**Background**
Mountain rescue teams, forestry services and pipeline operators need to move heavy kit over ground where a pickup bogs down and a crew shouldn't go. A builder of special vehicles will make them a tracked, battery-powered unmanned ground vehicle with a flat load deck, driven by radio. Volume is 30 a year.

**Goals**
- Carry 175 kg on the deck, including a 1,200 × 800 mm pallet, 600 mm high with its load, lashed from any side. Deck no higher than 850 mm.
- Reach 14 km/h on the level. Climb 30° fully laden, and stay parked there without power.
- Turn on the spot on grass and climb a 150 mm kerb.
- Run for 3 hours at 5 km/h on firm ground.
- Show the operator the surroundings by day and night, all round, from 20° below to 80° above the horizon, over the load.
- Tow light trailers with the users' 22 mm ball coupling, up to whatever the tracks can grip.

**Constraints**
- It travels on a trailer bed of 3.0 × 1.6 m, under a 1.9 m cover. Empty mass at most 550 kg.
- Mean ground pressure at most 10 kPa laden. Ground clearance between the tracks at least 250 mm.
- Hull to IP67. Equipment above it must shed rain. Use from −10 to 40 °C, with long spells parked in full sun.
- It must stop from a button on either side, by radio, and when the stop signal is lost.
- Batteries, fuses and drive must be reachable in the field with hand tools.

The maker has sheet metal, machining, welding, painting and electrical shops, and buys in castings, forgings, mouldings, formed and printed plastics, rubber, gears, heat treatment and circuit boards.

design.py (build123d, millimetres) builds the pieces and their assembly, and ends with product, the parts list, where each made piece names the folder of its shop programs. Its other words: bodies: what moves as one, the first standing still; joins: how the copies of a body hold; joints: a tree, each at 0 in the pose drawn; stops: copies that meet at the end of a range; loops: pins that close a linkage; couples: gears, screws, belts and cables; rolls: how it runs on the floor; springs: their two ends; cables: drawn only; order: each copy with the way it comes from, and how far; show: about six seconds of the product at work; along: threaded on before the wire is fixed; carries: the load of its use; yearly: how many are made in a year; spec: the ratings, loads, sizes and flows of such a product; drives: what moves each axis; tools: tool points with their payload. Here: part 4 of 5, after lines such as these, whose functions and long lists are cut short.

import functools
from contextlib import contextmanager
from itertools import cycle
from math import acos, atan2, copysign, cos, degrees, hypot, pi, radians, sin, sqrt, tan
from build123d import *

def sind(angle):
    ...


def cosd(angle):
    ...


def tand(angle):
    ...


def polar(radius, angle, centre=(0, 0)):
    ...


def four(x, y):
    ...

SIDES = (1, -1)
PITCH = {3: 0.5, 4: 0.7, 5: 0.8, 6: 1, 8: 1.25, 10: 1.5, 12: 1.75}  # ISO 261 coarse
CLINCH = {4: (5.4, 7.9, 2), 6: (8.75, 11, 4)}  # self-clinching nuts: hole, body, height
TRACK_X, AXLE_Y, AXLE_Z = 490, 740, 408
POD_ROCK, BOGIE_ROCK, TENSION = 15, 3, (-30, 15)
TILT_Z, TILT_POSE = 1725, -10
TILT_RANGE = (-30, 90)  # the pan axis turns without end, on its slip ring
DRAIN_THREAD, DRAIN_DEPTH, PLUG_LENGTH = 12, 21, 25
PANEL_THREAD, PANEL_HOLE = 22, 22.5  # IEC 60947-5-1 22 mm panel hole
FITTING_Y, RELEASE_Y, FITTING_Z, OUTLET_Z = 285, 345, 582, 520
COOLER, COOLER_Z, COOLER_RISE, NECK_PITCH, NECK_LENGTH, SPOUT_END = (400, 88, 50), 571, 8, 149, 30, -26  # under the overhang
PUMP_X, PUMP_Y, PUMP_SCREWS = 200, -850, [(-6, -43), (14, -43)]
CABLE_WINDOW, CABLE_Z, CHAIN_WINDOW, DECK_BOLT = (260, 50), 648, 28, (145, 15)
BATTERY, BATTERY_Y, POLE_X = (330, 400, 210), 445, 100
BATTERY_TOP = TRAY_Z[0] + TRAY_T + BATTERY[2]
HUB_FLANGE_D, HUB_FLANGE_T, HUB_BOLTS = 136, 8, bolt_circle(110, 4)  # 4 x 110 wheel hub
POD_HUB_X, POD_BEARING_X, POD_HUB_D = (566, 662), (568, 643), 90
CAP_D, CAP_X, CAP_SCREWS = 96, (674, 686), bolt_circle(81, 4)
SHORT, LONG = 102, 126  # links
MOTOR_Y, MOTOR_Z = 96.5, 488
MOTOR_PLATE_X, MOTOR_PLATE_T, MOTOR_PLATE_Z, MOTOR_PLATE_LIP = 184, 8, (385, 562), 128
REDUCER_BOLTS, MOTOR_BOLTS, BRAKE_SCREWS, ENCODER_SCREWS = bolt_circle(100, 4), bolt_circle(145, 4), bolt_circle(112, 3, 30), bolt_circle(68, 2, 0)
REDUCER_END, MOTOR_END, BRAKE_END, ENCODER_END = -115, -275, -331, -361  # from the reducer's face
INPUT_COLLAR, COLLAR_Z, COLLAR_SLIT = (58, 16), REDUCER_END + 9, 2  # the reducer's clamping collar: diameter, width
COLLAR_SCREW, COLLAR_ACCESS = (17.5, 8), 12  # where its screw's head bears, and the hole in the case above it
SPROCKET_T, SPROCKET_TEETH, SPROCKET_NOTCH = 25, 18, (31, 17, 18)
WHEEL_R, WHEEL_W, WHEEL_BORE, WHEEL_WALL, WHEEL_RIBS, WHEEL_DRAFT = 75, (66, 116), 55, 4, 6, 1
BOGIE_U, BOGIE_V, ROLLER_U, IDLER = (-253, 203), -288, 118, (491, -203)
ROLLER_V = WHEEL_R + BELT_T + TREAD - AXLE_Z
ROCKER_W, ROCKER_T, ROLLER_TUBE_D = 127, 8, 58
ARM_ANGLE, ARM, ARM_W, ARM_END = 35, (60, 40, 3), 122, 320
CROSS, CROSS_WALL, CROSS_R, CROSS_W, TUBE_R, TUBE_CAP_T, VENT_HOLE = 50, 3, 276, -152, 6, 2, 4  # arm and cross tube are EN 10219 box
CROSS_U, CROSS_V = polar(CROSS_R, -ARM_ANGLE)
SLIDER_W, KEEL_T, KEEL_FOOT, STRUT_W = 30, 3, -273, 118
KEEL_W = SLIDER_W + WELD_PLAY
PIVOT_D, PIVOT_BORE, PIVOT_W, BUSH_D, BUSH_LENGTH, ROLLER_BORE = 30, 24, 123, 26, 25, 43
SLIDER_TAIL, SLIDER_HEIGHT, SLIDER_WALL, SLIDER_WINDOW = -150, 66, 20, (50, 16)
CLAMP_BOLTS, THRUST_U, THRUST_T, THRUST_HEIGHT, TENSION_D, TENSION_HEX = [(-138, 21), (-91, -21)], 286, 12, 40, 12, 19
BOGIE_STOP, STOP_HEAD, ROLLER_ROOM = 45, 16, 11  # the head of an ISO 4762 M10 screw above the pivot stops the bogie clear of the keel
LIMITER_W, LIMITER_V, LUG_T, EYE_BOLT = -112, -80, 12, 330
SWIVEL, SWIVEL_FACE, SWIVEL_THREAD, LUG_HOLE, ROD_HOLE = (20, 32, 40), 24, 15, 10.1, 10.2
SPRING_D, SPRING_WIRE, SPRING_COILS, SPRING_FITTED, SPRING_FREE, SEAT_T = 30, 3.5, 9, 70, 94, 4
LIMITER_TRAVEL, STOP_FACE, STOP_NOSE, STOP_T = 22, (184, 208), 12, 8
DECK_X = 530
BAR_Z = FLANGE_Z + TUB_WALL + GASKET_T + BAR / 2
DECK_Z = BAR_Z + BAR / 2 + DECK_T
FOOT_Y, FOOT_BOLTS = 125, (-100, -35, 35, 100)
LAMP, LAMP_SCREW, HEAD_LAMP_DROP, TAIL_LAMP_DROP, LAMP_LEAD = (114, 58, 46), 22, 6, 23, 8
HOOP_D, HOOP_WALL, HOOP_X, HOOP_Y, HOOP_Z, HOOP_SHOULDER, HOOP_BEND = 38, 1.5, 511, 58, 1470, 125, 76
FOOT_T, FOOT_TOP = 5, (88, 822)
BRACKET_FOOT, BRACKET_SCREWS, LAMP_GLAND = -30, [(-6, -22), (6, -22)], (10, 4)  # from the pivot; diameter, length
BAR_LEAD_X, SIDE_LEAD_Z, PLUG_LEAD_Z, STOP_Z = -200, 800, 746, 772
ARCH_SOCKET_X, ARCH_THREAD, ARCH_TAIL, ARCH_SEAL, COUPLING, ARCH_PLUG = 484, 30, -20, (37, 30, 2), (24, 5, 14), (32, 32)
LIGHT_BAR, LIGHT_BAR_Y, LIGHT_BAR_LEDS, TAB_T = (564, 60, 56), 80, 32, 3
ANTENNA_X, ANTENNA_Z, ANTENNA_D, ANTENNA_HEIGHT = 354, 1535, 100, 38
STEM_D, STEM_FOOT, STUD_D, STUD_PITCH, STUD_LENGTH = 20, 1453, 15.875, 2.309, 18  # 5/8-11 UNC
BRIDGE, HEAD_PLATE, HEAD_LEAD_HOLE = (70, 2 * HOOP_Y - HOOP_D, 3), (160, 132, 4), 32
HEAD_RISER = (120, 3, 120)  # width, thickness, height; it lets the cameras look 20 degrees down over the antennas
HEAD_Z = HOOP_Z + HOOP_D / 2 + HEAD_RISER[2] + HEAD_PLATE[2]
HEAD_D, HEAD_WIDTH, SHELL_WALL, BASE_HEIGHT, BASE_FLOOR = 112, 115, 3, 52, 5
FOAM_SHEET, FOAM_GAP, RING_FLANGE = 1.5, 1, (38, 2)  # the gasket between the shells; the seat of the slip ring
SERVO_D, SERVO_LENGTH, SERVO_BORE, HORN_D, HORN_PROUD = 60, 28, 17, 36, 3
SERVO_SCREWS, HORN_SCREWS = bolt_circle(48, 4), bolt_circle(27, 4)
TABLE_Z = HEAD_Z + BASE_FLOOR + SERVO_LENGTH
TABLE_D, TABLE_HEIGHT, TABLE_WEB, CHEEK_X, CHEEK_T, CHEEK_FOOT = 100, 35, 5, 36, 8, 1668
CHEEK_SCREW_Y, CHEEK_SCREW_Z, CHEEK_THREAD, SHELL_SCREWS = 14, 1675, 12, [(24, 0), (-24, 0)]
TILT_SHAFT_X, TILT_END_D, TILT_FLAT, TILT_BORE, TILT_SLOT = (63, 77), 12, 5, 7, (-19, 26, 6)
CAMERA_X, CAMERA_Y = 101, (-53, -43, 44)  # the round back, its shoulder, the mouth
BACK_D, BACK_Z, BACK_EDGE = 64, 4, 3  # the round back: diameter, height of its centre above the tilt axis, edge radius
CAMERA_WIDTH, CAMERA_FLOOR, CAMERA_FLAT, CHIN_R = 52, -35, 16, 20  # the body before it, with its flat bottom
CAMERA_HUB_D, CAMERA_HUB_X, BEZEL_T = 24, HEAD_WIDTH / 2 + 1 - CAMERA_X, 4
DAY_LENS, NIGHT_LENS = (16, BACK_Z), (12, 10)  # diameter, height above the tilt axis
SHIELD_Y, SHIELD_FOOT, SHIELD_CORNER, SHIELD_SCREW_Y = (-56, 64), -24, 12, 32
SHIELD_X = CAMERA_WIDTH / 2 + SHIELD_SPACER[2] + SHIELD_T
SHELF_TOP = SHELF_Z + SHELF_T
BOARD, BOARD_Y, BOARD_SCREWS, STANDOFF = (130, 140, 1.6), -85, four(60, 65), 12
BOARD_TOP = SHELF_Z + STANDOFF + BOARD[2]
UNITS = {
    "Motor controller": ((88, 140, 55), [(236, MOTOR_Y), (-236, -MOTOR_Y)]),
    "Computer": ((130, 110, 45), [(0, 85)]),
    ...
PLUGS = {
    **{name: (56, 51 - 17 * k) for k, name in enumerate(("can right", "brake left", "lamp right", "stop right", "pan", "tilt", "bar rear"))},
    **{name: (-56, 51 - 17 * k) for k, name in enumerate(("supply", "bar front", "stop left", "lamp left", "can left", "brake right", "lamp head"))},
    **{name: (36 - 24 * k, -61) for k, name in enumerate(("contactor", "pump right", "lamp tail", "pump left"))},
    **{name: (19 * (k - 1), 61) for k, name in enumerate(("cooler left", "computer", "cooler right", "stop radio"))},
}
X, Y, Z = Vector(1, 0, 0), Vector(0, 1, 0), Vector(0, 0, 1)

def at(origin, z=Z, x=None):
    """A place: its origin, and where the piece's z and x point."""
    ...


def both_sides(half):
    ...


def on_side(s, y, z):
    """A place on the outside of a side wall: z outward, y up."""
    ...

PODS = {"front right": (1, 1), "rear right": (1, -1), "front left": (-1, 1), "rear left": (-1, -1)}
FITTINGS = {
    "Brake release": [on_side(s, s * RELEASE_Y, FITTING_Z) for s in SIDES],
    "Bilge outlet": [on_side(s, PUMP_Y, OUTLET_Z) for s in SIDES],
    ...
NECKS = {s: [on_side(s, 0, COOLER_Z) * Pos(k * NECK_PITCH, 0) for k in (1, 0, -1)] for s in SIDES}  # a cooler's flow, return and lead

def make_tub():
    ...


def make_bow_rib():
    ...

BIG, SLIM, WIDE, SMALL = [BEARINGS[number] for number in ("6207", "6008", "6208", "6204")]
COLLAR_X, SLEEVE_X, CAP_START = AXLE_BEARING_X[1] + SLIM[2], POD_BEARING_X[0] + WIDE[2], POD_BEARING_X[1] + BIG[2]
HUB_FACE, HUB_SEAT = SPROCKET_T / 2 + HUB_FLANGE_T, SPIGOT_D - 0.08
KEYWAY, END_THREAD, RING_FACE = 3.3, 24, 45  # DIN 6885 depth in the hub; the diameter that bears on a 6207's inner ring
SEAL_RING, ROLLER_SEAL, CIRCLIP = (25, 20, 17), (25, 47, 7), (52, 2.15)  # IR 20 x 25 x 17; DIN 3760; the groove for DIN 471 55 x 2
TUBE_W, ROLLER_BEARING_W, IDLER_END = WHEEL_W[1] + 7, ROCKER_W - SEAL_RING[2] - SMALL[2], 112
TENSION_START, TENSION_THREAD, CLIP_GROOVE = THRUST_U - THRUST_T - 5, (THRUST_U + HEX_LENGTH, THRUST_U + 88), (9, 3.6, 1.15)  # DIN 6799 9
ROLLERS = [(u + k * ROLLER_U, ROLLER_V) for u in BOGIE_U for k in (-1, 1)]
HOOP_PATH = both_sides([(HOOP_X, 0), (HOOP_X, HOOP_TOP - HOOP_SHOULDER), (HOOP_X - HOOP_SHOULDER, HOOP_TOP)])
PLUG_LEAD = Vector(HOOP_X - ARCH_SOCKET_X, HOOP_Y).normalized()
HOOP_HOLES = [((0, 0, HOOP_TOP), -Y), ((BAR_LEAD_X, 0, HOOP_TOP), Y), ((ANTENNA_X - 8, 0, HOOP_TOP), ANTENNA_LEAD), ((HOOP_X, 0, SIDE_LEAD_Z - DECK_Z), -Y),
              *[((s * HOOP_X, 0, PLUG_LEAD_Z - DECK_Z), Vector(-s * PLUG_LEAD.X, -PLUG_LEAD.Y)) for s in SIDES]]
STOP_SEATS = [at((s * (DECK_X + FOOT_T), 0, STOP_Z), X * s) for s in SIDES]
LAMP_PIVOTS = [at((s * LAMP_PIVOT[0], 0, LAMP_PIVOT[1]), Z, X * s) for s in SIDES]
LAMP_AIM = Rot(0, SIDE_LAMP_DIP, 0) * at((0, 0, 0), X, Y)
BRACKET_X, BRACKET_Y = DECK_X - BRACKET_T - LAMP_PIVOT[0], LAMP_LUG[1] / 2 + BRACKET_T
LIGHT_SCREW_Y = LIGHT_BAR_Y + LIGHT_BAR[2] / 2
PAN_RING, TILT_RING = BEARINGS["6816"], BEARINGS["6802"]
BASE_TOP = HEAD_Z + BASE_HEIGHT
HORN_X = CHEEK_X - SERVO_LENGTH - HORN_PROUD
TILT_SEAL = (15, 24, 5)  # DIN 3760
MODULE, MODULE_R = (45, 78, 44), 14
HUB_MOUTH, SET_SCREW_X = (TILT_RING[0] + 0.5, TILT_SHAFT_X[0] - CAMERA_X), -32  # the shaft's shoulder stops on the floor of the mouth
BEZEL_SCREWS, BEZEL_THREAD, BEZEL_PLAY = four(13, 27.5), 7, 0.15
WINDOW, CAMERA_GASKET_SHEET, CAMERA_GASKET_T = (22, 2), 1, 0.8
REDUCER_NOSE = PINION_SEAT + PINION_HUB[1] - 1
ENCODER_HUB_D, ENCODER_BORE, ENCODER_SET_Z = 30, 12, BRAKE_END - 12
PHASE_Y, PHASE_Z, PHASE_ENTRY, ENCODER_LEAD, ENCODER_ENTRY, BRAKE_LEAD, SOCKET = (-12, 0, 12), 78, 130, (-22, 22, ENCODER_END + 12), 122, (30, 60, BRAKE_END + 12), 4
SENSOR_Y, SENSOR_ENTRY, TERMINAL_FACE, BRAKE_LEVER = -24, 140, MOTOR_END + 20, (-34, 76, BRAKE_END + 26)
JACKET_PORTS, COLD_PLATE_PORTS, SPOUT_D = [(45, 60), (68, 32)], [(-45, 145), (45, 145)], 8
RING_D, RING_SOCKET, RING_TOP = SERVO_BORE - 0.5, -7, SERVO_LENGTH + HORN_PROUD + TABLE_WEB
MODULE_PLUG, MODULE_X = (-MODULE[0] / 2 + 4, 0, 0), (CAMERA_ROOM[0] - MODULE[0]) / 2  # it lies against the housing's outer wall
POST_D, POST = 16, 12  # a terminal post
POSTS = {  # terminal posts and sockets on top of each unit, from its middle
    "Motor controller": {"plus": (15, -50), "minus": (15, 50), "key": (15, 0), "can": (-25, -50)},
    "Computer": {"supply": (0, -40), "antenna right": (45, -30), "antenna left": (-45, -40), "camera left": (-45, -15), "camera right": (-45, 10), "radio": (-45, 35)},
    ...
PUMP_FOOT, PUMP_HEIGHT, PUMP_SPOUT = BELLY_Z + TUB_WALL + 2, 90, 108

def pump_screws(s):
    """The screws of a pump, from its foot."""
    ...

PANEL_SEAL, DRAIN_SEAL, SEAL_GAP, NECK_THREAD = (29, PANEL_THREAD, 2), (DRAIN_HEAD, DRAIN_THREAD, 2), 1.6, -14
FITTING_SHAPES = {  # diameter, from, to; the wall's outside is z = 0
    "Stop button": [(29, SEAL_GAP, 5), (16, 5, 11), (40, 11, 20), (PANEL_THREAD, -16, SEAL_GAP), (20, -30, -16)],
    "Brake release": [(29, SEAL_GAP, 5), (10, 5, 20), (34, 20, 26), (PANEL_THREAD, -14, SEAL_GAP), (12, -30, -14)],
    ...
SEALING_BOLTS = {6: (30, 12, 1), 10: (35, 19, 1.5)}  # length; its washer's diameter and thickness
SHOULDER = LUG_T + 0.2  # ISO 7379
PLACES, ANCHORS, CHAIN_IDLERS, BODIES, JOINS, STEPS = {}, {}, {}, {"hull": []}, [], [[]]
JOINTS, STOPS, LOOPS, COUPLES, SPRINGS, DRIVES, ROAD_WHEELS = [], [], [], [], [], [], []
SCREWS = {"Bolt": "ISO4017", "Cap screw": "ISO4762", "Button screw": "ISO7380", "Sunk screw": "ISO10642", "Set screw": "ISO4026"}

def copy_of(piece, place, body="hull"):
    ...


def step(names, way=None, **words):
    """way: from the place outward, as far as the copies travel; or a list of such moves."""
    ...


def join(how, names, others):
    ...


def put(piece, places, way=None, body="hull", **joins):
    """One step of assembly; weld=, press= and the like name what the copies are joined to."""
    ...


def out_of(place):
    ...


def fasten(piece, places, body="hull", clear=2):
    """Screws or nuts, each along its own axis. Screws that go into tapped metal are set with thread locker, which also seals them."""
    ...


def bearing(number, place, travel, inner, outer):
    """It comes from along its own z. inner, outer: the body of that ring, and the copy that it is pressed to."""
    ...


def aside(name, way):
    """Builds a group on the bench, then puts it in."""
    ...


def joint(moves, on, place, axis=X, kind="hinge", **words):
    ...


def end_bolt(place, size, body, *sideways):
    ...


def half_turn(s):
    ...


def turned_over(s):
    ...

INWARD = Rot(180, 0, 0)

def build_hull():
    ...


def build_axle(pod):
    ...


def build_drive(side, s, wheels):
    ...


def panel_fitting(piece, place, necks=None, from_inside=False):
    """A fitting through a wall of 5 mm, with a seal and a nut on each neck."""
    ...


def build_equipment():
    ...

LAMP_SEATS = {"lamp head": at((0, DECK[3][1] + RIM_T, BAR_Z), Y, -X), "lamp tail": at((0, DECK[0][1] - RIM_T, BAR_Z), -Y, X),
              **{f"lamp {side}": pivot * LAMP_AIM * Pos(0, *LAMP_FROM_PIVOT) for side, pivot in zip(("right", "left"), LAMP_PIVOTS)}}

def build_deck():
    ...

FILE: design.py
def build_arch():
    with aside("arch", Z * 80):  # MIG welds
        plate = put("Head plate", Pos(0, 0, HEAD_Z - HEAD_PLATE[2]))
        risers = put("Head riser", [Pos(0, e * HOOP_Y, HOOP_Z + HOOP_D / 2) for e in SIDES], -Z * 10, weld=plate)
        hoops = [put("Hoop", half_turn(e) * Pos(0, HOOP_Y, DECK_Z), -Z * 10, weld=riser) for e, riser in zip(SIDES, risers)]
        for s, hoop in zip(SIDES, hoops):
            put("Arch foot", half_turn(s) * Pos(DECK_X, 0, BAR_Z), X * s * 10, weld=hoops)
            bridge = put("Antenna bridge", half_turn(s) * Pos(ANTENNA_X, 0, HOOP_Z), Z * 30, weld=hoops)
            put("Antenna stem", Pos(s * ANTENNA_X, 0, STEM_FOOT), Z * 40, weld=bridge)
            put("Light tab", [half_turn(s) * at((k * (LIGHT_BAR[0] + TAB_T) / 2, HOOP_Y, HOOP_Z), X, Y) for k in SIDES], Y * s * 20, weld=hoop)
        for e, hoop in zip(SIDES, hoops):
            for hole in HOOP_HOLES:
                place = half_turn(e) * Pos(0, HOOP_Y, DECK_Z) * at(*hole) * Pos(0, 0, HOOP_D / 2)
                put("Hoop grommet", place, out_of(place) * 6, press=hoop)
            put("Light bar", at((0, e * LIGHT_BAR_Y, HOOP_Z), Y * e, -X * e), Y * e * 60)
        fasten("Button screw M6x12", [at((x, y, HOOP_Z), X * x) for x, y in four(LIGHT_BAR[0] / 2 + TAB_T, LIGHT_SCREW_Y)])
        fasten("Antenna", [Pos(s * ANTENNA_X, 0, ANTENNA_Z) for s in SIDES])
        for pivot in LAMP_PIVOTS:
            put("Lamp bracket", pivot, Z * 30)
            fasten("Button screw M5x8", [pivot * at((BRACKET_X, y, z), -X) for y, z in BRACKET_SCREWS])
            put("Side work lamp", pivot * LAMP_AIM, Plane(pivot).x_dir * 20)
            fasten("Button screw M5x45", [pivot * at((0, -BRACKET_Y, 0), -Y)])
            fasten("Lock nut M5", [pivot * at((0, BRACKET_Y, 0), Y)])  # it draws the ears shut on the lug, and keeps the aim
        for seat in STOP_SEATS:
            panel_fitting("Stop button", seat)
    put("Foot lip", [at((s * DECK_X, 0, BAR_Z), X * s, Y * s) for s in SIDES], -Z * 35)
    fasten("Button screw M8x25", [at((s * (DECK_X + FOOT_T), y, BAR_Z), X * s) for s in SIDES for y in FOOT_BOLTS])
    put("Arch plug", [Pos(s * ARCH_SOCKET_X, 0, DECK_Z) for s in SIDES], Z * 15)


TILTED = Pos(0, 0, TILT_Z) * Rot(TILT_POSE, 0, 0)


def build_head():
    def servo(place, fixed, moving, travel):
        unit = [copy_of("Servo case", place, fixed), copy_of("Servo output", place * Rot(0, 0, -TILT_POSE * (moving == "tilt")), moving)]
        step(unit, out_of(place) * travel)
        DRIVES.append({"joint": moving, "by": unit, "rated": 3.5, "peak": 8, "speed": 60})

    base = put("Pan base", Pos(0, 0, HEAD_Z), Z * 20)
    floor = Pos(0, 0, HEAD_Z + BASE_FLOOR)
    stator, rotor = copy_of("Slip ring", floor), copy_of("Slip ring rotor", floor, "pan")
    step([stator, rotor], Z * 60)
    join("glue", stator, base)
    servo(floor, "hull", "pan", 60)
    fasten("Cap screw M4x16", [Pos(x, y, HEAD_Z - HEAD_PLATE[2]) * INWARD for x, y in SERVO_SCREWS], clear=HEAD_RISER[2] + LIGHT_BAR[1])
    race = bearing("6816", Pos(0, 0, BASE_TOP - PAN_RING[2]), 15, ("pan", None), ("hull", base))
    put("Pan table", Pos(0, 0, TABLE_Z), Z * 30, "pan", press=race, glue=rotor)
    fasten("Cap screw M3x10", [Pos(x, y, TABLE_Z + HORN_PROUD + TABLE_WEB) for x, y in HORN_SCREWS], "pan")
    cheeks = [at((s * CHEEK_X, 0, TILT_Z), X * s, Y * s) for s in SIDES]
    with aside("tilt gear", Z * 30):
        seats = [put("Tilt cheek", cheeks[0], None, "pan")]
        servo(cheeks[0] * INWARD, "pan", "tilt", 10)
        fasten("Cap screw M4x16", [cheeks[0] * Pos(x, y, CHEEK_T) for x, y in SERVO_SCREWS], "pan")
        shaft = put("Tilt shaft", TILTED * at((-TILT_SHAFT_X[1], 0, 0), X, Y), -X * 90, "tilt")
        fasten("Cap screw M3x10", [TILTED * at((HORN_X - TABLE_WEB, y, z), -X) for y, z in HORN_SCREWS], "tilt")
        seats += [put("Tilt cheek", cheeks[1], -X * 50, "pan")]
        for place, seat in zip(cheeks, seats):
            bearing("6802", place * Pos(0, 0, CHEEK_T - TILT_RING[2]), 45, ("tilt", shaft), ("pan", seat))
    fasten("Cap screw M4x16", [at((x, y, CHEEK_SCREW_Z), X * x) for x, y in four(CHEEK_X + CHEEK_T, CHEEK_SCREW_Y)], "pan")
    for s, side, case, module, front, lens in ((1, "right", "Camera housing", "Day camera", "Camera bezel", DAY_LENS),
                                               (-1, "left", "Left camera housing", "Night camera", "Night bezel", NIGHT_LENS)):
        with aside(f"{side} shell", X * s * 90):
            shell = put("Head shell", half_turn(s) * Pos(0, 0, TILT_Z), None, "pan")
            put("Tilt seal", at((s * (HEAD_WIDTH / 2 - 2 - TILT_SEAL[2]), 0, TILT_Z), X * s), -X * s * 60, "pan", press=shell)
            if side == "right":
                put("Head gasket", at(((FOAM_GAP - FOAM_SHEET) / 2, 0, TILT_Z), X, Y), -X * 10, "pan", glue=shell)
        fasten("Cap screw M3x10", [at((s * (CHEEK_X + CHEEK_T + 4), y, TILT_Z), X * s) for y, _ in SHELL_SCREWS], "pan")
        middle = TILTED * Pos(s * CAMERA_X, 0)
        camera, ahead = middle * turned_over(s), Plane(TILTED).y_dir
        with aside(f"{side} camera", X * s * 25):
            housing, mouth = put(case, middle, None, "tilt"), middle * Pos(0, CAMERA_Y[2] + CAMERA_GASKET_T)
            put(module, camera * Pos(MODULE_X, 0), ahead * 100, "tilt")
            put("Shield buffer", [middle * Pos(0, k * SHIELD_SCREW_Y, BACK_Z + BACK_D / 2 - 0.3) for k in SIDES], out_of(middle) * 10, "tilt", glue=housing)
            put("Shield spacer", [camera * at((CAMERA_WIDTH / 2, k * SHIELD_SCREW_Y, 0), X) for k in SIDES], X * s * 10, "tilt")  # bedded in sealant, which isn't drawn
            put(f"{side.title()} sun shield", middle, out_of(middle) * 80, "tilt")
            fasten("Button screw M4x20", [camera * at((SHIELD_X, k * SHIELD_SCREW_Y, 0), X) for k in SIDES], "tilt")
            put("Camera gasket", mouth * at((0, -CAMERA_GASKET_T / 2, 0), -Y), ahead * 10, "tilt")
            with aside(f"{side} bezel", ahead * 20):
                frame = put(front, mouth, None, "tilt")
                put("Camera window", mouth * at((0, 0, lens[1]), -Y), -ahead * 10, "tilt", glue=frame)  # silicone
            fasten("Sunk screw M3x10", [mouth * at((x, BEZEL_T, z), Y) for x, z in BEZEL_SCREWS], "tilt")
        fasten("Set screw M4x5", [camera * at((SET_SCREW_X, TILT_FLAT + 5, 0), Y)], "tilt")
    joint("pan", "hull", Pos(0, 0, BASE_TOP), Z)
    joint("tilt", "pan", TILTED, range=[end - TILT_POSE for end in TILT_RANGE])


def build_pod(name):
    (s, e), axle, pod = PODS[name], f"{name} axle", f"{name} pod"
    W, U = X * s, Y * e
    turning = {}

    def place(w, u=0, v=0, z=W, x=Z):
        return at((s * (TRACK_X + w), e * (AXLE_Y + u), AXLE_Z + v), z, x)

    def flat(w, u=0, v=0):
        return place(w, u, v, X * e, U)

    def wheel(k, u, v, body, seat):
        turning.setdefault(body, []).append(put("Wheel", place(k * sum(WHEEL_W) / 2, u, v, W * k), W * k * 65, body, press=seat))
        put("Circlip", place(k * WHEEL_W[1], u, v, W * k), W * k * 15, body)

    def rocker(k, u, body):
        with aside(f"{body} rocker {k:+}", W * k * 12):
            put("Rocker", flat(k * (ROCKER_W + ROCKER_T / 2), u, ROLLER_V), None, body)
            stop, = fasten("Cap screw M10x20", [place(k * ROCKER_W, u, BOGIE_V + BOGIE_STOP, -W * k)], body)
            fasten("Lock nut M10", [place(k * (ROCKER_W + ROCKER_T), u, BOGIE_V + BOGIE_STOP, W * k)], body)
        return stop

    with aside(f"{name} sprocket", W * 190):
        sprocket = put("Track sprocket", place(0), None, axle)
        put("Sprocket spacer", [place(-SPROCKET_T / 2, u, v) for u, v in HUB_BOLTS], W * 30, axle, press=sprocket)
    put("Hub flange", place(SPROCKET_T / 2), W * 160, axle)
    fasten("Lock nut M12", [place(HUB_FACE, u, v) for u, v in HUB_BOLTS], axle)

    with aside(pod, W * 340):  # MIG welds
        hub, crosses = put("Pod hub", place(POD_HUB_X[0] - TRACK_X), None, pod), []
        legs = [U * k * cosd(ARM_ANGLE) - Z * sind(ARM_ANGLE) for k in (-1, 1)]
        for leg in legs:
            root = place(ARM_W + ARM[1] / 2, x=leg)
            arm = put("Pod arm", root, leg * 20, pod, weld=hub)
            put("Arm cap", root * at((ARM_END, 0, 0), X, Y), leg * 10, pod, weld=arm)
            crosses += [put("Cross tube", place(CROSS_W, x=leg) * Pos(CROSS_R, 0), -W * 10, pod, weld=arm)]
        struts = [[put(piece, flat(STRUT_W), -W * 280, pod, weld=cross)] for piece, cross in zip(("Inner strut", "Outer strut"), crosses)]
        keels = [put("Keel plate", flat(k * (KEEL_W + KEEL_T / 2)), -W * 200, pod, weld=crosses) for k in SIDES]
        block = put("Thrust block", place(0, THRUST_U - THRUST_T, IDLER[1], U, W), -Z * 90, pod, weld=keels)
        put("Swivel lug", flat(LIMITER_W + SWIVEL_FACE + SHOULDER / 2), Z * 30, pod, weld=crosses[1])
        for k, cross in zip((-1, 1), crosses):
            stop = put("Stop strut", flat(LIMITER_W + LUG_T) * turned_over(k), -U * k * 20, pod, weld=cross)
            STOPS.append({"joint": pod, "at": -k * e * POD_ROCK, "between": [stop, ANCHORS[name]]})
        for u, piece, cross, pair, leg in zip(BOGIE_U, ("Inner strut", "Outer strut"), crosses, struts, legs):
            pair += [put(piece, flat(-STRUT_W), -W * 40, pod, weld=cross)]
            put("Cross cap", place(CROSS_W, z=-W, x=leg) * Pos(CROSS_R, 0), -W * 10, pod, weld=cross)
        pivots = [put("Pivot tube", place(-PIVOT_W, u, BOGIE_V), -W * 260, pod, weld=keels + pair) for u, pair in zip(BOGIE_U, struts)]
        bearing("6207", place(POD_BEARING_X[1] - TRACK_X), 25, (axle, None), (pod, hub))
        put("Pod sleeve", place(SLEEVE_X - TRACK_X), -W * 85, axle)
        bearing("6208", place(SLEEVE_X - TRACK_X, z=-W), 25, (axle, None), (pod, hub))

        for which, u, pivot, pair in zip(("inner", "outer"), BOGIE_U, pivots, struts):
            bogie = f"{name} {which} bogie"
            put("Pivot bush", place(PIVOT_W - BUSH_LENGTH, u, BOGIE_V), W * 30, pod, press=pivot)
            put("Pivot shaft", place(-ROCKER_W, u, BOGIE_V), -W * 260, bogie)
            put("Pivot bush", place(BUSH_LENGTH - PIVOT_W, u, BOGIE_V, -W), -W * 35, pod, press=pivot)
            stop = rocker(1, u, bogie)
            for n in SIDES:
                roller, middle = f"{name} roller {ROLLERS.index((u + n * ROLLER_U, ROLLER_V)) + 1}", (u + n * ROLLER_U, ROLLER_V)
                with aside(roller, -Z * 120):
                    tube = put("Roller tube", place(-TUBE_W, *middle), None, roller)
                    race = bearing("6204", place(ROLLER_BEARING_W, *middle), 30, (bogie, None), (roller, tube))
                    spindle = put("Spindle", place(-ROCKER_W, *middle), -W * 255, bogie, press=race)
                    bearing("6204", place(-ROLLER_BEARING_W, *middle, -W), 35, (bogie, spindle), (roller, tube))
                    for k in SIDES:
                        put("Seal ring", place(k * (ROCKER_W - SEAL_RING[2]), *middle, W * k), W * k * 20, bogie)
                        put("Roller seal", place(k * (TUBE_W - ROLLER_SEAL[2]), *middle, W * k), W * k * 15, roller, press=tube)
                        wheel(k, *middle, roller, tube)
                joint(roller, bogie, place(0, *middle))
                STOPS.append({"joint": bogie, "at": n * BOGIE_ROCK, "between": [stop, pair[0]]})
            rocker(-1, u, bogie)
            ends = [(u, BOGIE_V), (u - ROLLER_U, ROLLER_V), (u + ROLLER_U, ROLLER_V)]
            fasten("Bolt M10x30", [place(k * (ROCKER_W + ROCKER_T), *end, W * k) for k in SIDES for end in ends], bogie)
            JOINTS.insert(-2, {"name": bogie, "type": "hinge", "on": pod, "moves": bogie, "at": place(0, u, BOGIE_V).position, "axis": X, "range": [-BOGIE_ROCK, BOGIE_ROCK], "holds_by": "load"})

        slide, screw, idler = f"{name} tensioner", f"{name} tension screw", f"{name} idler"
        with aside(slide, U * 180):
            slider = put("Slider", flat(0, *IDLER), None, slide)
            race = bearing("6204", place(SLIDER_W - SMALL[2], *IDLER), 20, (idler, None), (slide, slider))
            shaft = put("Idler shaft", place(0.5 - IDLER_END, *IDLER), -W * 150, idler, press=race)
            bearing("6204", place(SMALL[2] - SLIDER_W, *IDLER, -W), 100, (idler, shaft), (slide, slider))
            pusher = put("Tension screw", place(0, TENSION_START, IDLER[1], U), -U * 35, screw)
        put("Retaining clip", place(0, TENSION_START + CLIP_GROOVE[1], IDLER[1], U), -Z * 70, screw)
        clamps = fasten("Bolt M10x80", [place(KEEL_W + KEEL_T, IDLER[0] + u, IDLER[1] + v) for u, v in CLAMP_BOLTS], slide)
        fasten("Lock nut M10", [place(-KEEL_W - KEEL_T, IDLER[0] + u, IDLER[1] + v, -W) for u, v in CLAMP_BOLTS], slide)
        for k in SIDES:
            wheel(k, *IDLER, idler, put("Idler hub", place(k * SLIDER_W, *IDLER, W * k), W * k * 90, idler))
            end_bolt(place(k * IDLER_END, *IDLER, W * k), 10, idler)
    end_bolt(place(CAP_START - TRACK_X), 12, axle)
    put("Hub cap", place(CAP_START - TRACK_X), W * 20, pod)
    fasten("Cap screw M4x20", [place(CAP_X[0] - TRACK_X, u, v) for u, v in CAP_SCREWS], pod)

    rod, swivel = f"{name} rod", f"{name} swivel"

    def on_rod(u, k=1):
        return place(LIMITER_W, CROSS_U + u, LIMITER_V, U * k)

    reach = SWIVEL[0] / 2 + SPRING_FITTED
    with aside(rod, -W * 50):
        put("Eye bolt", flat(LIMITER_W, 0, LIMITER_V), None, rod)
        put("Lock nut M10", on_rod(-reach - SEAT_T, -1), U * 210, rod)
        put("Spring seat", on_rod(-reach - SEAT_T), U * 200, rod)
        coils = [put("Limiter spring", on_rod(-reach), U * 200, rod)]
        put("Swivel", place(LIMITER_W, CROSS_U, LIMITER_V, W, U), U * 120, swivel)
        coils += [put("Limiter spring", on_rod(reach, -1), U * 100, rod)]
        put("Spring seat", on_rod(reach + SEAT_T, -1), U * 80, rod)
        put("Lock nut M10", on_rod(reach + SEAT_T), U * 25, rod)
    put("Shoulder screw", place(LIMITER_W + LUG_T / 2, 0, LIMITER_V, -W), -W * 30)
    put("Shoulder screw", place(LIMITER_W + SWIVEL_FACE, CROSS_U, LIMITER_V), W * 30, swivel)
    track = copy_of("Track", flat(0), pod)
    step([track], in_place="wound")  # an endless belt, laid over the wheels with the idler drawn back

    # The pod's bearings ride on the turning axle; its angle is given against the hull
    JOINTS.insert(0, {"name": pod, "type": "hinge", "on": "hull", "moves": pod, "at": place(0).position, "axis": X, "range": [-POD_ROCK, POD_ROCK]})
    joint(rod, "hull", place(LIMITER_W, 0, LIMITER_V))
    joint(swivel, rod, on_rod(0), U, "slide", range=[-LIMITER_TRAVEL, LIMITER_TRAVEL])
    LOOPS.append({"between": [swivel, pod], "at": place(LIMITER_W + SWIVEL_FACE + SHOULDER / 2, CROSS_U, LIMITER_V).position, "axis": X})
    for k, coil in zip((-1, 1), coils):
        SPRINGS.append({"copy": coil, "from": [rod, on_rod(k * reach).position], "to": [swivel, on_rod(k * SWIVEL[0] / 2).position]})
    joint(screw, pod, place(0, THRUST_U, IDLER[1]), U, range=sorted(-360 * end / PITCH[TENSION_D] for end in TENSION))
    joint(slide, pod, place(0, *IDLER), U, "slide", range=list(TENSION), holds_by=[clamps[0], keels[0]])
    joint(idler, slide, place(0, *IDLER))
    COUPLES.append({"follows": slide, "drive": screw, "ratio": -PITCH[TENSION_D] / 360, "between": [slider, pusher]})
    STOPS.extend({"joint": screw, "at": -360 * end / PITCH[TENSION_D], "between": [clamps[0], keels[0]]} for end in TENSION)
    for body, wheels in turning.items():
        COUPLES.append({"follows": body, "drive": axle, "between": [wheels[0], sprocket], "belt": track})
    ROAD_WHEELS.append([f"{name} roller 1", turning[f"{name} roller 1"][0]])


build_hull()
CHAIN_WHEELS = {pod: build_axle(pod) for pod in PODS}
build_drive("right", 1, CHAIN_WHEELS)
build_drive("left", -1, CHAIN_WHEELS)
build_equipment()
build_deck()
build_arch()
build_head()
for pod_name in PODS:
    build_pod(pod_name)


# ---------------------------------------------------------------- cables
MAIN_D, POWER_D, FEED_D, SIGNAL_D, SERVO_LEAD_D, COAX_D, HOSE_D, COOLANT_D = 13, 9, 6, 5, 4, 2.5, 16, 9
LOW_RUN, MID_RUN, CROSS_RUN, HIGH_RUN, DECK_RUN, LANE = 636, 660, 673, 686, 690, 5  # heights at which cables cross the bay; their spacing in a hoop
RED_CORE, BLACK_CORE, PHASE_CORE, COOLANT_HOSE = "#b8332a rubber", "black rubber", "#d9731a rubber", "#2b4a7a rubber"
CABLES = []


def cable(diameter, finish, *way):
    """A cable through corners, which are rounded. A body's name stands before the corners that it carries."""
    body, corners = "hull", []
    for item in way:
        if isinstance(item, str):
            body = item
        else:
            corners.append((body, Vector(item)))
    runs = [b - a for (_, a), (_, b) in zip(corners, corners[1:])]
    room = [run.length * (0.97 if k in (0, len(runs) - 1) else 0.49) for k, run in enumerate(runs)]
    through = [[*corners[0], runs[0].normalized()]]
    for k, (body, corner) in enumerate(corners[1:-1]):
        before, after = runs[k].normalized(), runs[k + 1].normalized()
        reach = min(diameter * max(5 * tand(before.get_angle(after) / 2), 2), *room[k:k + 2])
        through += [[body, corner - before * reach, before], [body, corner + after * reach, after]]
    CABLES.append({"d": diameter, "finish": finish, "through": through + [[*corners[-1], runs[-1].normalized()]]})


def on(place, *point):
    return (place * Pos(*point)).position


def post(unit, name, s=1):
    return on(half_turn(s) * Pos(*UNITS[unit][1][0]), *POSTS[unit][name], SHELF_TOP + UNITS[unit][0][2] + POST)


def lug(top, way):
    """Where a cable leaves the side of a post."""
    return top + way * POST_D / 2 - Z * POST / 2


def plug(name):
    return Vector(*PLUGS[name]) + Vector(0, BOARD_Y, BOARD_TOP)


def rise(point, z):
    return [point, Vector(point.X, point.Y, z)]


def drop(point, z):
    return rise(point, z)[::-1]

def wire_power():
    plus, minus = [[Vector(s * POLE_X, e * BATTERY_Y, BATTERY_TOP + POST) for e in SIDES] for s in SIDES]
    stud, isolator, socket = [post("Bus bar", f"stud {k}") for k in range(5)], FITTINGS["Isolator"][0], FITTINGS["Charging socket"][0]
    fuse, live, switched = post("Fuse holder", "in"), post("Contactor", "in"), post("Contactor", "out")
    cable(POWER_D, RED_CORE, *rise(plus[0], MID_RUN), *drop(fuse, MID_RUN))
    cable(POWER_D, RED_CORE, *rise(plus[1], LOW_RUN), (90, -180, LOW_RUN), lug(fuse, -X) - X * 42, lug(fuse, -X))
    cable(MAIN_D, RED_CORE, *rise(post("Fuse holder", "out"), CROSS_RUN), (80, -273, LOW_RUN), on(isolator, 12, 6, -95), on(isolator, 12, 6, -46))
    cable(MAIN_D, RED_CORE, on(isolator, -12, 0, -46), *rise(on(isolator, -12, 0, -90), DECK_RUN + 2), *drop(live, DECK_RUN + 2))
    cable(POWER_D, RED_CORE, *rise(switched, HIGH_RUN + LANE), *drop(post("Motor controller", "plus"), HIGH_RUN + LANE))
    cable(POWER_D, RED_CORE, lug(switched, Y), lug(switched, Y) + Y * 100, (150, 0, HIGH_RUN), (-180, 0, HIGH_RUN), *drop(post("Motor controller", "plus", -1), HIGH_RUN + LANE))
    cable(POWER_D, BLACK_CORE, *rise(minus[0], MID_RUN), (-104, 215, MID_RUN), *drop(stud[4], MID_RUN))
    cable(POWER_D, BLACK_CORE, *rise(minus[1], MID_RUN), (-118, -200, MID_RUN), *drop(stud[0], MID_RUN))
    cable(POWER_D, BLACK_CORE, *rise(post("Motor controller", "minus"), HIGH_RUN + LANE), (100, 130, HIGH_RUN), *drop(stud[3], HIGH_RUN))
    start = lug(post("Motor controller", "minus", -1), X)
    cable(POWER_D, BLACK_CORE, start, start + X * 58, (-185, 0, MID_RUN - LANE), *drop(stud[1], MID_RUN - LANE))
    cable(FEED_D, RED_CORE, on(socket, -5, 0, -34), on(socket, -5, 0, -90), (-110, -228, 647), (104, -228, 647), (104, -128, 650), *drop(post("Fuse holder", "charger"), 652))
    cable(FEED_D, RED_CORE, *rise(post("Fuse holder", "converter"), 654), (114, -160, 640), (118, -250, 630), on(isolator, 12, -8, -80), on(isolator, 12, -8, -46))
    cable(FEED_D, BLACK_CORE, on(socket, 5, 0, -34), on(socket, 5, 0, -90), (-205, -BATTERY_Y, BATTERY_TOP + 6), minus[1] - Vector(13, 0, 6))
    cable(FEED_D, RED_CORE, on(isolator, 0, 16, -46), on(isolator, 0, 16, -72), (215, -240, CROSS_RUN), (205, -180, CROSS_RUN), (-305, -180, CROSS_RUN), (-305, 60, CROSS_RUN), *drop(post("Converter", "plus"), CROSS_RUN))
    cable(FEED_D, BLACK_CORE, *rise(post("Converter", "minus"), MID_RUN), *drop(stud[2], MID_RUN))
    feed, keys = lug(post("Converter", "plus"), -Y), [post("Motor controller", "key", s) for s in SIDES]
    cable(SERVO_LEAD_D, RED_CORE, feed, feed - Y * 25, (-275, 0, CROSS_RUN + LANE), (-275, -60, CROSS_RUN + LANE), *drop(keys[1], CROSS_RUN + LANE))
    cable(SERVO_LEAD_D, RED_CORE, lug(keys[1], X), lug(keys[1], X) + X * 50, (-100, 14, MID_RUN), (190, 14, MID_RUN), (200, 70, CROSS_RUN), *drop(keys[0], CROSS_RUN))
    cable(FEED_D + 2, BLACK_CORE, *rise(post("Converter", "out"), CROSS_RUN), *drop(plug("supply"), CROSS_RUN))


def wire_drive(side, s):
    """A motor's tail, its controller, its cooler and its brake's handle all lie across the hull from its chains."""
    motor, (flow, back, _) = half_turn(s) * Pos(MOTOR_PLATE_X, -MOTOR_Y, MOTOR_Z), NECKS[-s]
    box, controller = TERMINAL_FACE - SOCKET, UNITS["Motor controller"][0][0] / 2 - UNITS["Motor controller"][1][0][0] - MOTOR_PLATE_X + SOCKET

    def to_controller(diameter, finish, y, low, high, straight):
        cable(diameter, finish, *[on(motor, x, y, z) for x, z in ((box, low), (box - straight, low), (controller + straight, high), (controller, high))])

    for y in PHASE_Y:
        to_controller(POWER_D, PHASE_CORE, y, PHASE_Z, PHASE_ENTRY, 26)
    to_controller(SERVO_LEAD_D, BLACK_CORE, SENSOR_Y, PHASE_Z, SENSOR_ENTRY, 26)
    cable(SERVO_LEAD_D, BLACK_CORE, *[on(motor, x, ENCODER_LEAD[0], z) for x, z in ((ENCODER_LEAD[2], ENCODER_LEAD[1] + SOCKET), (ENCODER_LEAD[2], ENCODER_ENTRY), (controller, ENCODER_ENTRY))])
    brake, socket = on(motor, BRAKE_LEAD[2], BRAKE_LEAD[0], BRAKE_LEAD[1] + SOCKET), plug(f"brake {side}")
    cable(SIGNAL_D, BLACK_CORE, *rise(socket, LOW_RUN + 8), (brake.X, socket.Y, LOW_RUN + 8), *drop(brake, LOW_RUN + 8))
    handle = on_side(-s, -s * RELEASE_Y, FITTING_Z)
    cable(SIGNAL_D, BLACK_CORE, *rise(on(motor, BRAKE_LEVER[2], *BRAKE_LEVER[:2]), CABLE_Z), (-s * 112, -s * 260, CABLE_Z), on(handle, 0, 0, -85), on(handle, 0, 0, -30))  # Bowden cable
    port, (y, z) = on(motor, controller, *COLD_PLATE_PORTS[0]), JACKET_PORTS[1]
    cable(COOLANT_D, COOLANT_HOSE, on(flow, 0, 0, SPOUT_END), on(flow, 0, 0, -42), *drop(port + X * s * 50, COOLER_Z + 3), port)
    to_controller(COOLANT_D, COOLANT_HOSE, *JACKET_PORTS[0], COLD_PLATE_PORTS[1][1], 40)
    cable(COOLANT_D, COOLANT_HOSE, on(motor, box, y, z), on(motor, box - 30, y, z), (-s * 160, 0, COOLER_Z + 3), on(back, 0, 0, -42), on(back, 0, 0, SPOUT_END))


def wire_hull():
    for s, side in zip(SIDES, ("right", "left")):
        wire_drive(side, s)
        cable(SERVO_LEAD_D, BLACK_CORE, *rise(plug(f"can {side}"), CROSS_RUN), *drop(post("Motor controller", "can", s), CROSS_RUN))
        neck, pump, outlet = NECKS[s][2], Pos(s * PUMP_X, PUMP_Y, PUMP_FOOT), on_side(s, PUMP_Y, OUTLET_Z)
        cable(SERVO_LEAD_D, BLACK_CORE, *rise(plug(f"cooler {side}"), LOW_RUN), *drop(Vector(s * 112, 0, COOLER_Z), LOW_RUN), (s * 150, -s * NECK_PITCH, COOLER_Z), on(neck, 0, 0, -42), on(neck, 0, 0, SPOUT_END))
        cable(SIGNAL_D, BLACK_CORE, *rise(plug(f"pump {side}"), LOW_RUN), (s * 40, -700, LOW_RUN), *drop(on(pump, 0, 18, PUMP_HEIGHT), 570))
        cable(HOSE_D, "#d8d8d0 plastic", on(pump, 0, 0, PUMP_SPOUT), on(outlet, 0, 0, -88.5), on(outlet, 0, 0, -28))  # a hose, clipped over both spouts
    cable(SERVO_LEAD_D, BLACK_CORE, *rise(plug("contactor"), CROSS_RUN), *drop(post("Contactor", "coil"), CROSS_RUN))
    cable(SIGNAL_D, BLACK_CORE, *rise(plug("stop radio"), MID_RUN), *drop(post("Stop receiver", "loop"), MID_RUN))
    cable(SIGNAL_D, BLACK_CORE, *rise(plug("computer"), CROSS_RUN), *drop(post("Computer", "supply"), CROSS_RUN))
    head, tail = LAMP_SEATS["lamp head"], LAMP_SEATS["lamp tail"]
    cable(SIGNAL_D, BLACK_CORE, *rise(plug("lamp head"), LOW_RUN), (-100, plug("lamp head").Y, LOW_RUN), (-85, 200, LOW_RUN), (0, 700, LOW_RUN), on(head, 0, 0, -95), head.position)
    cable(SIGNAL_D, BLACK_CORE, *rise(plug("lamp tail"), LOW_RUN), (0, -700, LOW_RUN), on(tail, 0, 0, -110), tail.position)


def wire_sockets():
    """From the shelf, under the deck, to the two sockets at the arch's feet."""
    leads = {1: [plug(name) for name in ("bar rear", "tilt", "pan", "stop right", "lamp right")], -1: [plug(name) for name in ("lamp left", "stop left", "bar front")]}
    coaxes = {1: [post("Stop receiver", "radio"), post("Computer", "antenna right")], -1: [post("Computer", name) for name in ("antenna left", "camera left", "camera right", "radio")]}
    for s in SIDES:
        for k, start in enumerate(leads[s] + coaxes[s]):
            x, y = polar(ARCH_THREAD / 2, 16 * (k - 3))
            end, diameter = Vector(s * (ARCH_SOCKET_X - x), y, DECK_Z + ARCH_TAIL + LANE), SERVO_LEAD_D if k < len(leads[s]) else COAX_D
            cable(diameter, BLACK_CORE, *rise(start, DECK_RUN), (s * 290, start.Y, DECK_RUN), end - X * s * 60, end)


def into_hoop(s, y, lift=0):
    """From the arch's plug on one side into the foot of a hoop."""
    way, middle = Vector(s * PLUG_LEAD.X, copysign(PLUG_LEAD.Y, y)), Vector(s * ARCH_SOCKET_X, 0, PLUG_LEAD_Z + lift)
    return [middle + way * ARCH_PLUG[0] / 2, (s * HOOP_X, copysign(HOOP_Y, y), middle.Z)]


def up_hoop(s, y, lift=0):
    return into_hoop(s, y, lift) + [(s * x, y, DECK_Z + z) for x, z in HOOP_PATH[1:3]]


def wire_arch():
    """The leads are drawn through the hoops bare; their contacts are then crimped on and set in the plugs."""
    for s, side, button in zip(SIDES, ("right", "left"), STOP_SEATS):
        outer, seat = s * (HOOP_Y + LANE), LAMP_SEATS[f"lamp {side}"]
        cable(SERVO_LEAD_D, BLACK_CORE, *rise(Vector(s * ARCH_SOCKET_X, 0, DECK_Z + ARCH_PLUG[1]), STOP_Z), on(button, 0, 0, -30))
        cable(SERVO_LEAD_D, BLACK_CORE, *into_hoop(s, outer, -2), (s * HOOP_X, s * HOOP_Y, SIDE_LEAD_Z), (s * HOOP_X, 0, SIDE_LEAD_Z), on(seat, 0, 0, -36), on(seat, 0, 0, -LAMP_GLAND[1]))
        cable(SERVO_LEAD_D, BLACK_CORE, *up_hoop(-s, outer, -2), (s * BAR_LEAD_X, outer, HOOP_Z), (s * BAR_LEAD_X, s * LIGHT_BAR_Y, HOOP_Z))
        for k in SIDES:  # satellite and radio
            hole = half_turn(s) * Pos(k * COAX_D / 2, HOOP_Y, DECK_Z) * at(*HOOP_HOLES[2])
            cable(COAX_D, BLACK_CORE, *up_hoop(s, s * HOOP_Y + k * LANE, 1), hole.position, *rise(on(hole, 0, 0, 40), ANTENNA_Z))


def wire_head():
    """A plug under the slip ring parts the head from the arch. The cameras' pigtails end in MMCX plugs, which pass the tilt shaft's bore."""
    below, above = [HEAD_Z + BASE_FLOOR + z for z in (RING_SOCKET, RING_TOP)]
    for s in SIDES:
        x, lane, slot = 2 * s, HOOP_Y - LANE * (s < 0), TILT_SLOT[0] + 3 * s
        cable(COAX_D, BLACK_CORE, *up_hoop(-1, lane, 1), (x, lane, HOOP_Z), *drop(Vector(x, 3, below), HOOP_Z))
        loop = [on(TILTED, slot, *polar(36 - k, 45 * k - 45)) for k in range(7)]  # a loose turn round the shaft, which winds up as it tilts
        cable(COAX_D, BLACK_CORE, "pan", *rise(Vector(x, 3, above), above + 14), *loop[:4],
              "tilt", *loop[4:], on(TILTED, slot, 0, -22), on(TILTED, slot, 0, 0), on(TILTED, s * (CAMERA_X + MODULE_X + MODULE_PLUG[0]), 0, 0))
    cable(SERVO_LEAD_D, BLACK_CORE, *up_hoop(1, LANE - HOOP_Y), (-1, LANE - HOOP_Y, HOOP_Z), *drop(Vector(4, -12, HEAD_Z + BASE_FLOOR), HOOP_Z))
    cable(SERVO_LEAD_D, BLACK_CORE, *up_hoop(1, -HOOP_Y, 1), (-3, -HOOP_Y, HOOP_Z), *drop(Vector(-2, -2, below), HOOP_Z))
    cable(SERVO_LEAD_D, BLACK_CORE, "pan", *rise(Vector(2, -2, above), above + 10), *drop(Vector(18, 0, TILT_Z - SERVO_D / 2), TABLE_Z + 38))


wire_power()
wire_hull()
wire_sockets()
wire_arch()
wire_head()


# ---------------------------------------------------------------- what each piece is
GREEN, BLACK, TUB_GREEN, RUBBER, PLASTIC, BRIGHT, PLATED = "#3c5238 paint", "#1d1f25 paint", "#283626 plastic", "#23252b rubber", "#1d1f25 plastic", "aluminium", "zinc steel"
MADE = [
    ("HDPE", TUB_GREEN, "Tub, Bow rib, Drain bung"),
    ("HDPE", "#3c5238 plastic", "Track sprocket"),
    ("mild steel S235", BLACK, "Hitch pad, Hitch bar, Rail, Inner bulkhead, Outer bulkhead, Battery tray, Hitch stay, Knee"),
    ("mild steel S235", BLACK, "Hoop, Arch foot, Head plate, Head riser, Antenna bridge, Antenna stem, Light tab, Lamp bracket"),
    ("structural steel S355", BLACK, "Axle housing, Axle flange, Axle doubler, Anchor arm, Hitch plate, Hitch backing, Cross member, Axle tie, Idler hanger, Idler cheek"),
    ("structural steel S355", PLATED, "Pod sleeve"),
    ("structural steel S355", "blackened steel", "Shaft washer, Axle washer"),
    ("structural steel S355", GREEN, "Sprocket hub, Hub flange"),
    ("alloy steel 42CrMo4", GREEN, "Drive axle"),
    ("structural steel S355", GREEN, "Pod hub, Pod arm, Arm cap, Cross tube, Cross cap, Keel plate, Inner strut, Outer strut, Pivot tube, Thrust block, Swivel lug, Stop strut"),
    ("steel C45", "blackened steel", "Axle sprocket, Motor sprocket, Support ring"),
    ("stainless steel 303", "stainless steel", "Pivot shaft, Tension screw, Tilt shaft"),
    ("alloy steel 42CrMo4", PLATED, "Idler shaft"),
    ("spring steel", "blackened steel", "Limiter spring"),
    ("aluminium 5052-H32", BRIGHT, "Motor plate, Battery strap, Chain guard, Equipment shelf, Electronics hood"),
    ("aluminium 5052-H32", BLACK, "Stern rim, Quarter rim, Aft rim, Fore rim, Left aft rim, Left fore rim, Cheek rim, Bow rim, Foot lip, Right sun shield, Left sun shield"),
    ("aluminium 5052-H32", GREEN, "Deck plate, Hatch, Hatch grip"),
    ("aluminium 6061-T6", GREEN, "Rocker, Stern bar, Quarter bar, Side bar, Cheek bar, Bow bar, Deck beam, Slider"),
    ("aluminium 6061-T6", GREEN, "Stern carling, Bay carling, Middle carling, Bow carling"),
    ("aluminium 6061-T6", BLACK, "Pan base"),
    ("aluminium 6061-T6", "#1d1f25 anodised", "Roller tube, Idler hub, Swivel, Pan table, Tilt cheek"),
    ("aluminium 7075-T6", "#1d1f25 anodised", "Spindle"),
    ("acetal (POM)", PLASTIC, "Hub cap, Pivot bush, Spring seat"),
    ("PA6-GF30", PLASTIC, "Wheel"),
    ("PA12", PLASTIC, "Head shell"),
    ("aluminium 6061-T6", "#1d1f25 anodised", "Camera housing, Left camera housing, Camera bezel, Night bezel"),
    ("rubber EPDM", RUBBER, "Camera gasket"),
    ("foam", RUBBER, "Axle gasket, Hitch gasket, Deck gasket, Hatch gasket, Head gasket"),  # closed-cell EPDM
    ("foam", "#41464f rubber", "Stern mat, Centre mat, Bow mat, Quarter mat, Side mat, Arch mat, Cheek mat"),  # EVA boat decking
    ("FR4", "green", "Control board"),
]


def thread(size, start, end, male=False, pitch=None):
    return {"male": male, "d": size, "pitch": pitch or PITCH[size], "from": start, "to": end}


def threads(size, points, z0, z1):
    return [thread(size, (x, y, z0), (x, y, z1)) for x, y in points]


def bought(name, grams, finish=BLACK, material="aluminium", threads=()):
    return {"bought": name, "grams": grams, "finish": finish, "material": material, **({"threads": list(threads)} if threads else {})}


def panel_thread(name):
    return [thread(d, (0, 0, z1), (0, 0, z0), True, 1.5) for d, z0, z1 in FITTING_SHAPES[name] if d == PANEL_THREAD]


REDUCER = "two-stage planetary gearbox 115 frame, 15:1, 220 N m rated, 350 N m peak, 9 kN radial on taper roller bearings"
MOTOR = "liquid-cooled brushless motor 48 V 3 kW, 2000 to 6000 rpm, 14.3 N m rated, 25 N m peak, with thermistor"
BRAKE, ENCODER = "spring-applied brake 24 V 30 W, 16 N m, with hand release", "absolute single-turn encoder 5 V, 12 bit, SSI"
IDLER_UNIT, SLIP_RING = "idler sprocket 10B-1, 17 teeth, on a sealed double-row ball bearing", "capsule slip ring 24 V 2 A, 2 coaxial and 4 plain ways, with plug"
SERVO = "hollow-shaft servo actuator 24 V 15 W with strain wave gear 100:1, encoder and CAN driver"
PIECES = {name: {"folder": name.lower().replace(" ", "_"), "material": material, "finish": finish} for material, finish, names in MADE for name in names.split(", ")}
PIECES["Tension screw"]["threads"] = [thread(12, (0, 0, TENSION_THREAD[1] - TENSION_START), (0, 0, TENSION_THREAD[0] - TENSION_START), True)]
PIECES["Slider"]["threads"] = [thread(12, (SLIDER_TAIL, 0, 0), (SLIDER_TAIL + SLIDER_WALL, 0, 0))]
PIECES |= {name: {"bought": f"{SCREWS[name.rpartition(' ')[0]]} {name.rpartition(' ')[2]}", "finish": "blackened steel"} for name in PLACES if name.rpartition(" ")[0] in SCREWS}
PIECES |= {name: {"bought": name.replace("Lock nut", "ISO7040"), "finish": "blackened steel"} for name in PLACES if name.startswith("Lock nut")}
PIECES["Sunk screw M4x16"]["finish"] = "#41464f paint"
PIECES |= {f"Bearing 6802 {which}": {"bought": "BEARING 6802", "finish": "blackened steel"} for which in ("inner", "outer")}
PIECES |= {f"Bearing {number} {which}": bought(f"ball bearing {number}-2RS{play}", mass, "steel", "steel")
           for number, play, masses in (("6208", "", (115, 255)), ("6008", "", (65, 125)), ("6207", "", (90, 200)), ("6204", " C3", (32, 74)), ("6816", "", (55, 95)))
           for which, mass in zip(("inner", "outer"), masses)}
PIECES |= {
    **{f"Clinch nut M{size}": {"bought": f"CLINCH M{size}"} for size in CLINCH},
    "Standoff M3": {"bought": f"STANDOFF M3x{STANDOFF}"},
    "Retaining clip": {"bought": "DIN6799 9"},
    "Washer M10": {"bought": "ISO7089 M10"},
    "Wide washer M6": bought("heavy washer DIN 7349 M6", 5, PLATED, "steel"),
    "Circlip": bought("circlip DIN 471 55 x 2", 11, "blackened steel", "spring steel") | {"flexible": True},
    "Seal ring": bought("hardened and ground inner ring IR 20 x 25 x 17", 23, "steel", "steel"),
    "Roller seal": bought("shaft seal DIN 3760 25 x 47 x 7, with dust lip", 12, RUBBER, "rubber NBR"),
    "Arch socket": bought("hybrid panel socket M30, 4 coaxial and 14 plain contacts, IP68", 70, PLASTIC, "PA6",
                          [thread(ARCH_THREAD, (0, 0, SEAL_GAP), (0, 0, ARCH_TAIL), True, 1.5), thread(COUPLING[0], (0, 0, COUPLING[1]), (0, 0, COUPLING[2]), True, 1)]),
    "Arch plug": bought("hybrid plug with screw coupling and crimp contacts, IP68", 60, PLASTIC, "PA6", [thread(COUPLING[0], (0, 0, COUPLING[1]), (0, 0, COUPLING[2] + 2), False, 1)]),
    "Socket nut": bought("panel nut M30 x 1.5", 5, PLASTIC, "PA6", [thread(ARCH_THREAD, (0, 0, 0), (0, 0, 5), False, 1.5)]),
    "Socket seal": bought("flat sealing washer 30 x 37 x 2", 1, RUBBER, "rubber EPDM"),
    "Shield buffer": bought("self-adhesive rubber buffer 8 x 9", 1, RUBBER, "rubber EPDM"),
    "Shield spacer": bought("spacer sleeve 4.3 x 7 x 10", 1, "#1d1f25 anodised"),
    "Lamp grommet": bought("cable sealing grommet 8 x 5", 1, RUBBER, "rubber EPDM"),
    "Axle key": bought("parallel key DIN 6885 A 10 x 8 x 50", 30, "steel", "steel"),
    "Hub key": bought("parallel key DIN 6885 A 12 x 8 x 70", 51, "steel", "steel"),
    "Brake key": bought("parallel key DIN 6885 A 6 x 6 x 20", 5, "steel", "steel"),
    "Shoulder screw": bought("shoulder screw ISO 7379 10 x 12", 22, "blackened steel", "steel", [thread(8, (0, 0, 0), (0, 0, -13), True)]),
    "Eye bolt": bought("eye bolt DIN 444 LB M10 x 330", 200, "blackened steel", "steel", [thread(10, (20, 0, 0), (EYE_BOLT, 0, 0), True)]),
    "Drain plug": bought("low-head socket screw M12 x 25, A2", 26, "blackened steel", "stainless steel", [thread(DRAIN_THREAD, (0, 0, 0), (0, 0, -PLUG_LENGTH), True)]),
    "Drain seal": bought("flat sealing washer 12 x 21 x 2", 1, RUBBER, "rubber EPDM"),
    **{f"Sealing bolt M{size}": bought(f"hexagon bolt M{size} x {length}, class 8.8, with captive bonded washer", grams, "blackened steel", "steel", [thread(size, (0, 0, 0), (0, 0, washer - length), True)])
       for (size, (length, _, washer)), grams in zip(SEALING_BOLTS.items(), (9, 34))},
    "Wall spacer": bought("knurled compression limiter 11 x 18 x 10", 13, PLATED, "steel"),
    "Sprocket spacer": bought("knurled compression limiter 13 x 20 x 25", 36, PLATED, "steel"),
    "Rivet nut": bought("closed-end sealing rivet nut M4 with 3 mm spacer head", 2, "stainless steel", "stainless steel", [thread(4, (0, 0, -3), (0, 0, -11))]),
    "Hoop grommet": bought("open cable grommet 13 mm", 1, RUBBER, "rubber EPDM"),
    "Hitch ball": bought("ball stud 22 mm, M12, class 10.9", 80, "blackened steel", "steel", [thread(12, (0, 0, 0), (0, 0, -20), True)]),
    "Panel nut": bought("panel nut M22 x 1.5", 3, PLASTIC, "PA6", [thread(PANEL_THREAD, (0, 0, 0), (0, 0, 5), False, 1.5)]),
    "Panel seal": bought("flat sealing washer 22 x 29 x 2", 1, RUBBER, "rubber EPDM"),
    "Axle seal": bought("shaft seal DIN 3760 50 x 68 x 8, with dust lip", 22, RUBBER, "rubber NBR"),
    "Tilt seal": bought("shaft seal DIN 3760 15 x 24 x 5", 2, RUBBER, "rubber NBR"),
    "Track": bought("endless rubber track belt 305 x 63.5 x 40, corded", 15500, RUBBER, "rubber"),
    "Short chain": bought(f"roller chain 10B-1, {SHORT} links", 1530, "steel", "steel"),
    "Long chain": bought(f"roller chain 10B-1, {LONG} links", 1890, "steel", "steel"),
    "Chain idler": bought(IDLER_UNIT, 410, "steel", "steel"),
    "Chain idler race": bought(IDLER_UNIT, 60, "steel", "steel"),
    "Reducer case": bought(REDUCER, 5200, BRIGHT, "steel", threads(8, REDUCER_BOLTS, 0, -18) + threads(8, MOTOR_BOLTS, REDUCER_END, REDUCER_END + 15)),
    "Reducer output": bought(REDUCER, 2400, "steel", "steel", threads(12, [(0, 0)], REDUCER_NOSE, REDUCER_NOSE - END_THREAD)),
    "Reducer input": bought(REDUCER, 600, "steel", "steel", [thread(6, *[(COLLAR_SCREW[0], -y, COLLAR_Z) for y in (COLLAR_SLIT / 2, sqrt(INPUT_COLLAR[0] ** 2 / 4 - COLLAR_SCREW[0] ** 2))])]),
    "Motor stator": bought(MOTOR, 6500, threads=threads(6, BRAKE_SCREWS, MOTOR_END, MOTOR_END + 14)),
    "Motor rotor": bought(MOTOR, 3500, "steel", "steel"),
    "Brake": bought(BRAKE, 2500, PLATED, "steel", threads(3, ENCODER_SCREWS, BRAKE_END, BRAKE_END + 9)),
    "Brake disc": bought(BRAKE, 150, "steel", "steel"),
    "Encoder": bought(ENCODER, 150),
    "Encoder hub": bought(ENCODER, 40, BRIGHT, threads=[thread(4, *[(0, -d / 2, ENCODER_SET_Z) for d in (ENCODER_HUB_D, ENCODER_BORE)])]),
    "Servo case": bought(SERVO, 280, threads=threads(4, SERVO_SCREWS, 0, 10)),
    "Servo output": bought(SERVO, 50, "steel", "steel", threads(3, HORN_SCREWS, SERVO_LENGTH + HORN_PROUD, SERVO_LENGTH - 4)),
    "Slip ring": bought(SLIP_RING, 25, PLASTIC, "PBT"),
    "Slip ring rotor": bought(SLIP_RING, 8, PLASTIC, "PBT"),
    **{piece: bought(name, 220, threads=[thread(4, (MODULE[0] / 2, s * SHIELD_SCREW_Y, 0), (MODULE[0] / 2 - 8, s * SHIELD_SCREW_Y, 0)) for s in SIDES])
       for piece, name in (("Day camera", "zoom camera module 12 V 4 W, power over coax"), ("Night camera", "low-light camera module 12 V 3 W, power over coax"))},
    "Camera window": bought("optical window 24 x 2", 2, "clear", "glass"),
    "Light bar": bought("LED light bar 24 V 48 W, IP67", 1800, threads=[thread(6, *[(s * (LIGHT_BAR[0] / 2 - k), 0, LIGHT_BAR[2] / 2) for k in (0, 11)]) for s in SIDES]),
    "Work lamp": bought("LED work lamp 24 V 12 W, IP67", 350, threads=threads(6, both_sides([(LAMP_SCREW, HEAD_LAMP_DROP)]), 0, 10)),
    "Side work lamp": bought("LED work lamp 24 V 12 W with swivel lug, IP67", 300),
    "Tail lamp": bought("LED tail and reversing lamp 24 V 12 W, IP67", 350, threads=threads(6, both_sides([(LAMP_SCREW, TAIL_LAMP_DROP)]), 0, 10)),
    "Antenna": bought("combined GNSS and radio antenna, two ports, 5/8-11 mount", 280, "#3a3b3e plastic", "ASA", [thread(STUD_D, (0, 0, 5), (0, 0, STUD_LENGTH + 2), False, STUD_PITCH)]),
    "Battery": bought("LiFePO4 battery 51.2 V 60 Ah with fuse, BMS protection and thermistor", 27500, "#2b4a7a paint", "steel"),
    "Motor controller": bought("liquid-cooled brushless motor controller 48 V, 80 A rated, 140 A peak, CAN, with enable input and precharge from its key input", 1300, BRIGHT),
    "Computer": bought("fanless computer 24 V 25 W with inertial unit, GNSS receiver and radio", 900),
    "Converter": bought("DC-DC converter 48 V to 24 V 20 A, fused", 500, BRIGHT),
    "Contactor": bought("sealed contactor 500 A with mirror contact, coil 24 V", 450, PLASTIC, "PBT"),
    "Fuse holder": bought("covered three-way fuse holder with 80 V fuses of 200 A, 40 A and 15 A", 200, PLASTIC, "PBT"),
    "Bus bar": bought("covered bus bar 300 A, five studs", 250, PLASTIC, "PBT"),
    "Stop receiver": bought("radio emergency stop receiver 24 V 2 W, whose relay opens when the signal is lost", 150),
    "Cooler": bought("liquid cooling unit 24 V 24 W with radiator, IP68 fans, pump and tank", 2200,
                     threads=[thread(PANEL_THREAD, (k * NECK_PITCH, 0, SEAL_GAP), (k * NECK_PITCH, 0, NECK_THREAD), True, 1.5) for k in (-1, 0, 1)]),
    "Brake release": bought("locking pull handle 22 mm for a sealed Bowden cable", 80, PLASTIC, "PA6", panel_thread("Brake release")),
    **{piece: bought(f"automatic bilge pump 24 V 24 W, {piece.split()[0].lower()}-hand bracket", 350, "#b8332a plastic", "ABS", [thread(6, point, point + X * s * 15) for point in pump_screws(s)])
       for piece, s in zip(("Right bilge pump", "Left bilge pump"), SIDES)},
    "Stop button": bought("emergency stop button 22 mm, 24 V 6 A, IP67", 45, "#b8332a plastic", "PA6", panel_thread("Stop button")),
    "Bilge outlet": bought("through-hull fitting 13 mm with check valve", 15, PLASTIC, "PA6", panel_thread("Bilge outlet")),
    "Charging socket": bought("charging socket 60 V 40 A with cap, IP67", 50, PLASTIC, "PA6", panel_thread("Charging socket")),
    "Vent": bought("membrane vent plug, IP67", 10, PLASTIC, "PA6", panel_thread("Vent")),
    "Isolator": bought("two-pole battery isolator switch 60 V 300 A", 220, "#b8332a plastic", "PA6", panel_thread("Isolator")),
}


def copies(piece, shape):
    return [place * shape for place in PLACES[piece]]


if __name__ == "__main__":
    assembly = Compound(children=[
        *copies("Tub", make_tub()),  # Tub
        *copies("Bow rib", make_bow_rib()),  # Bow rib
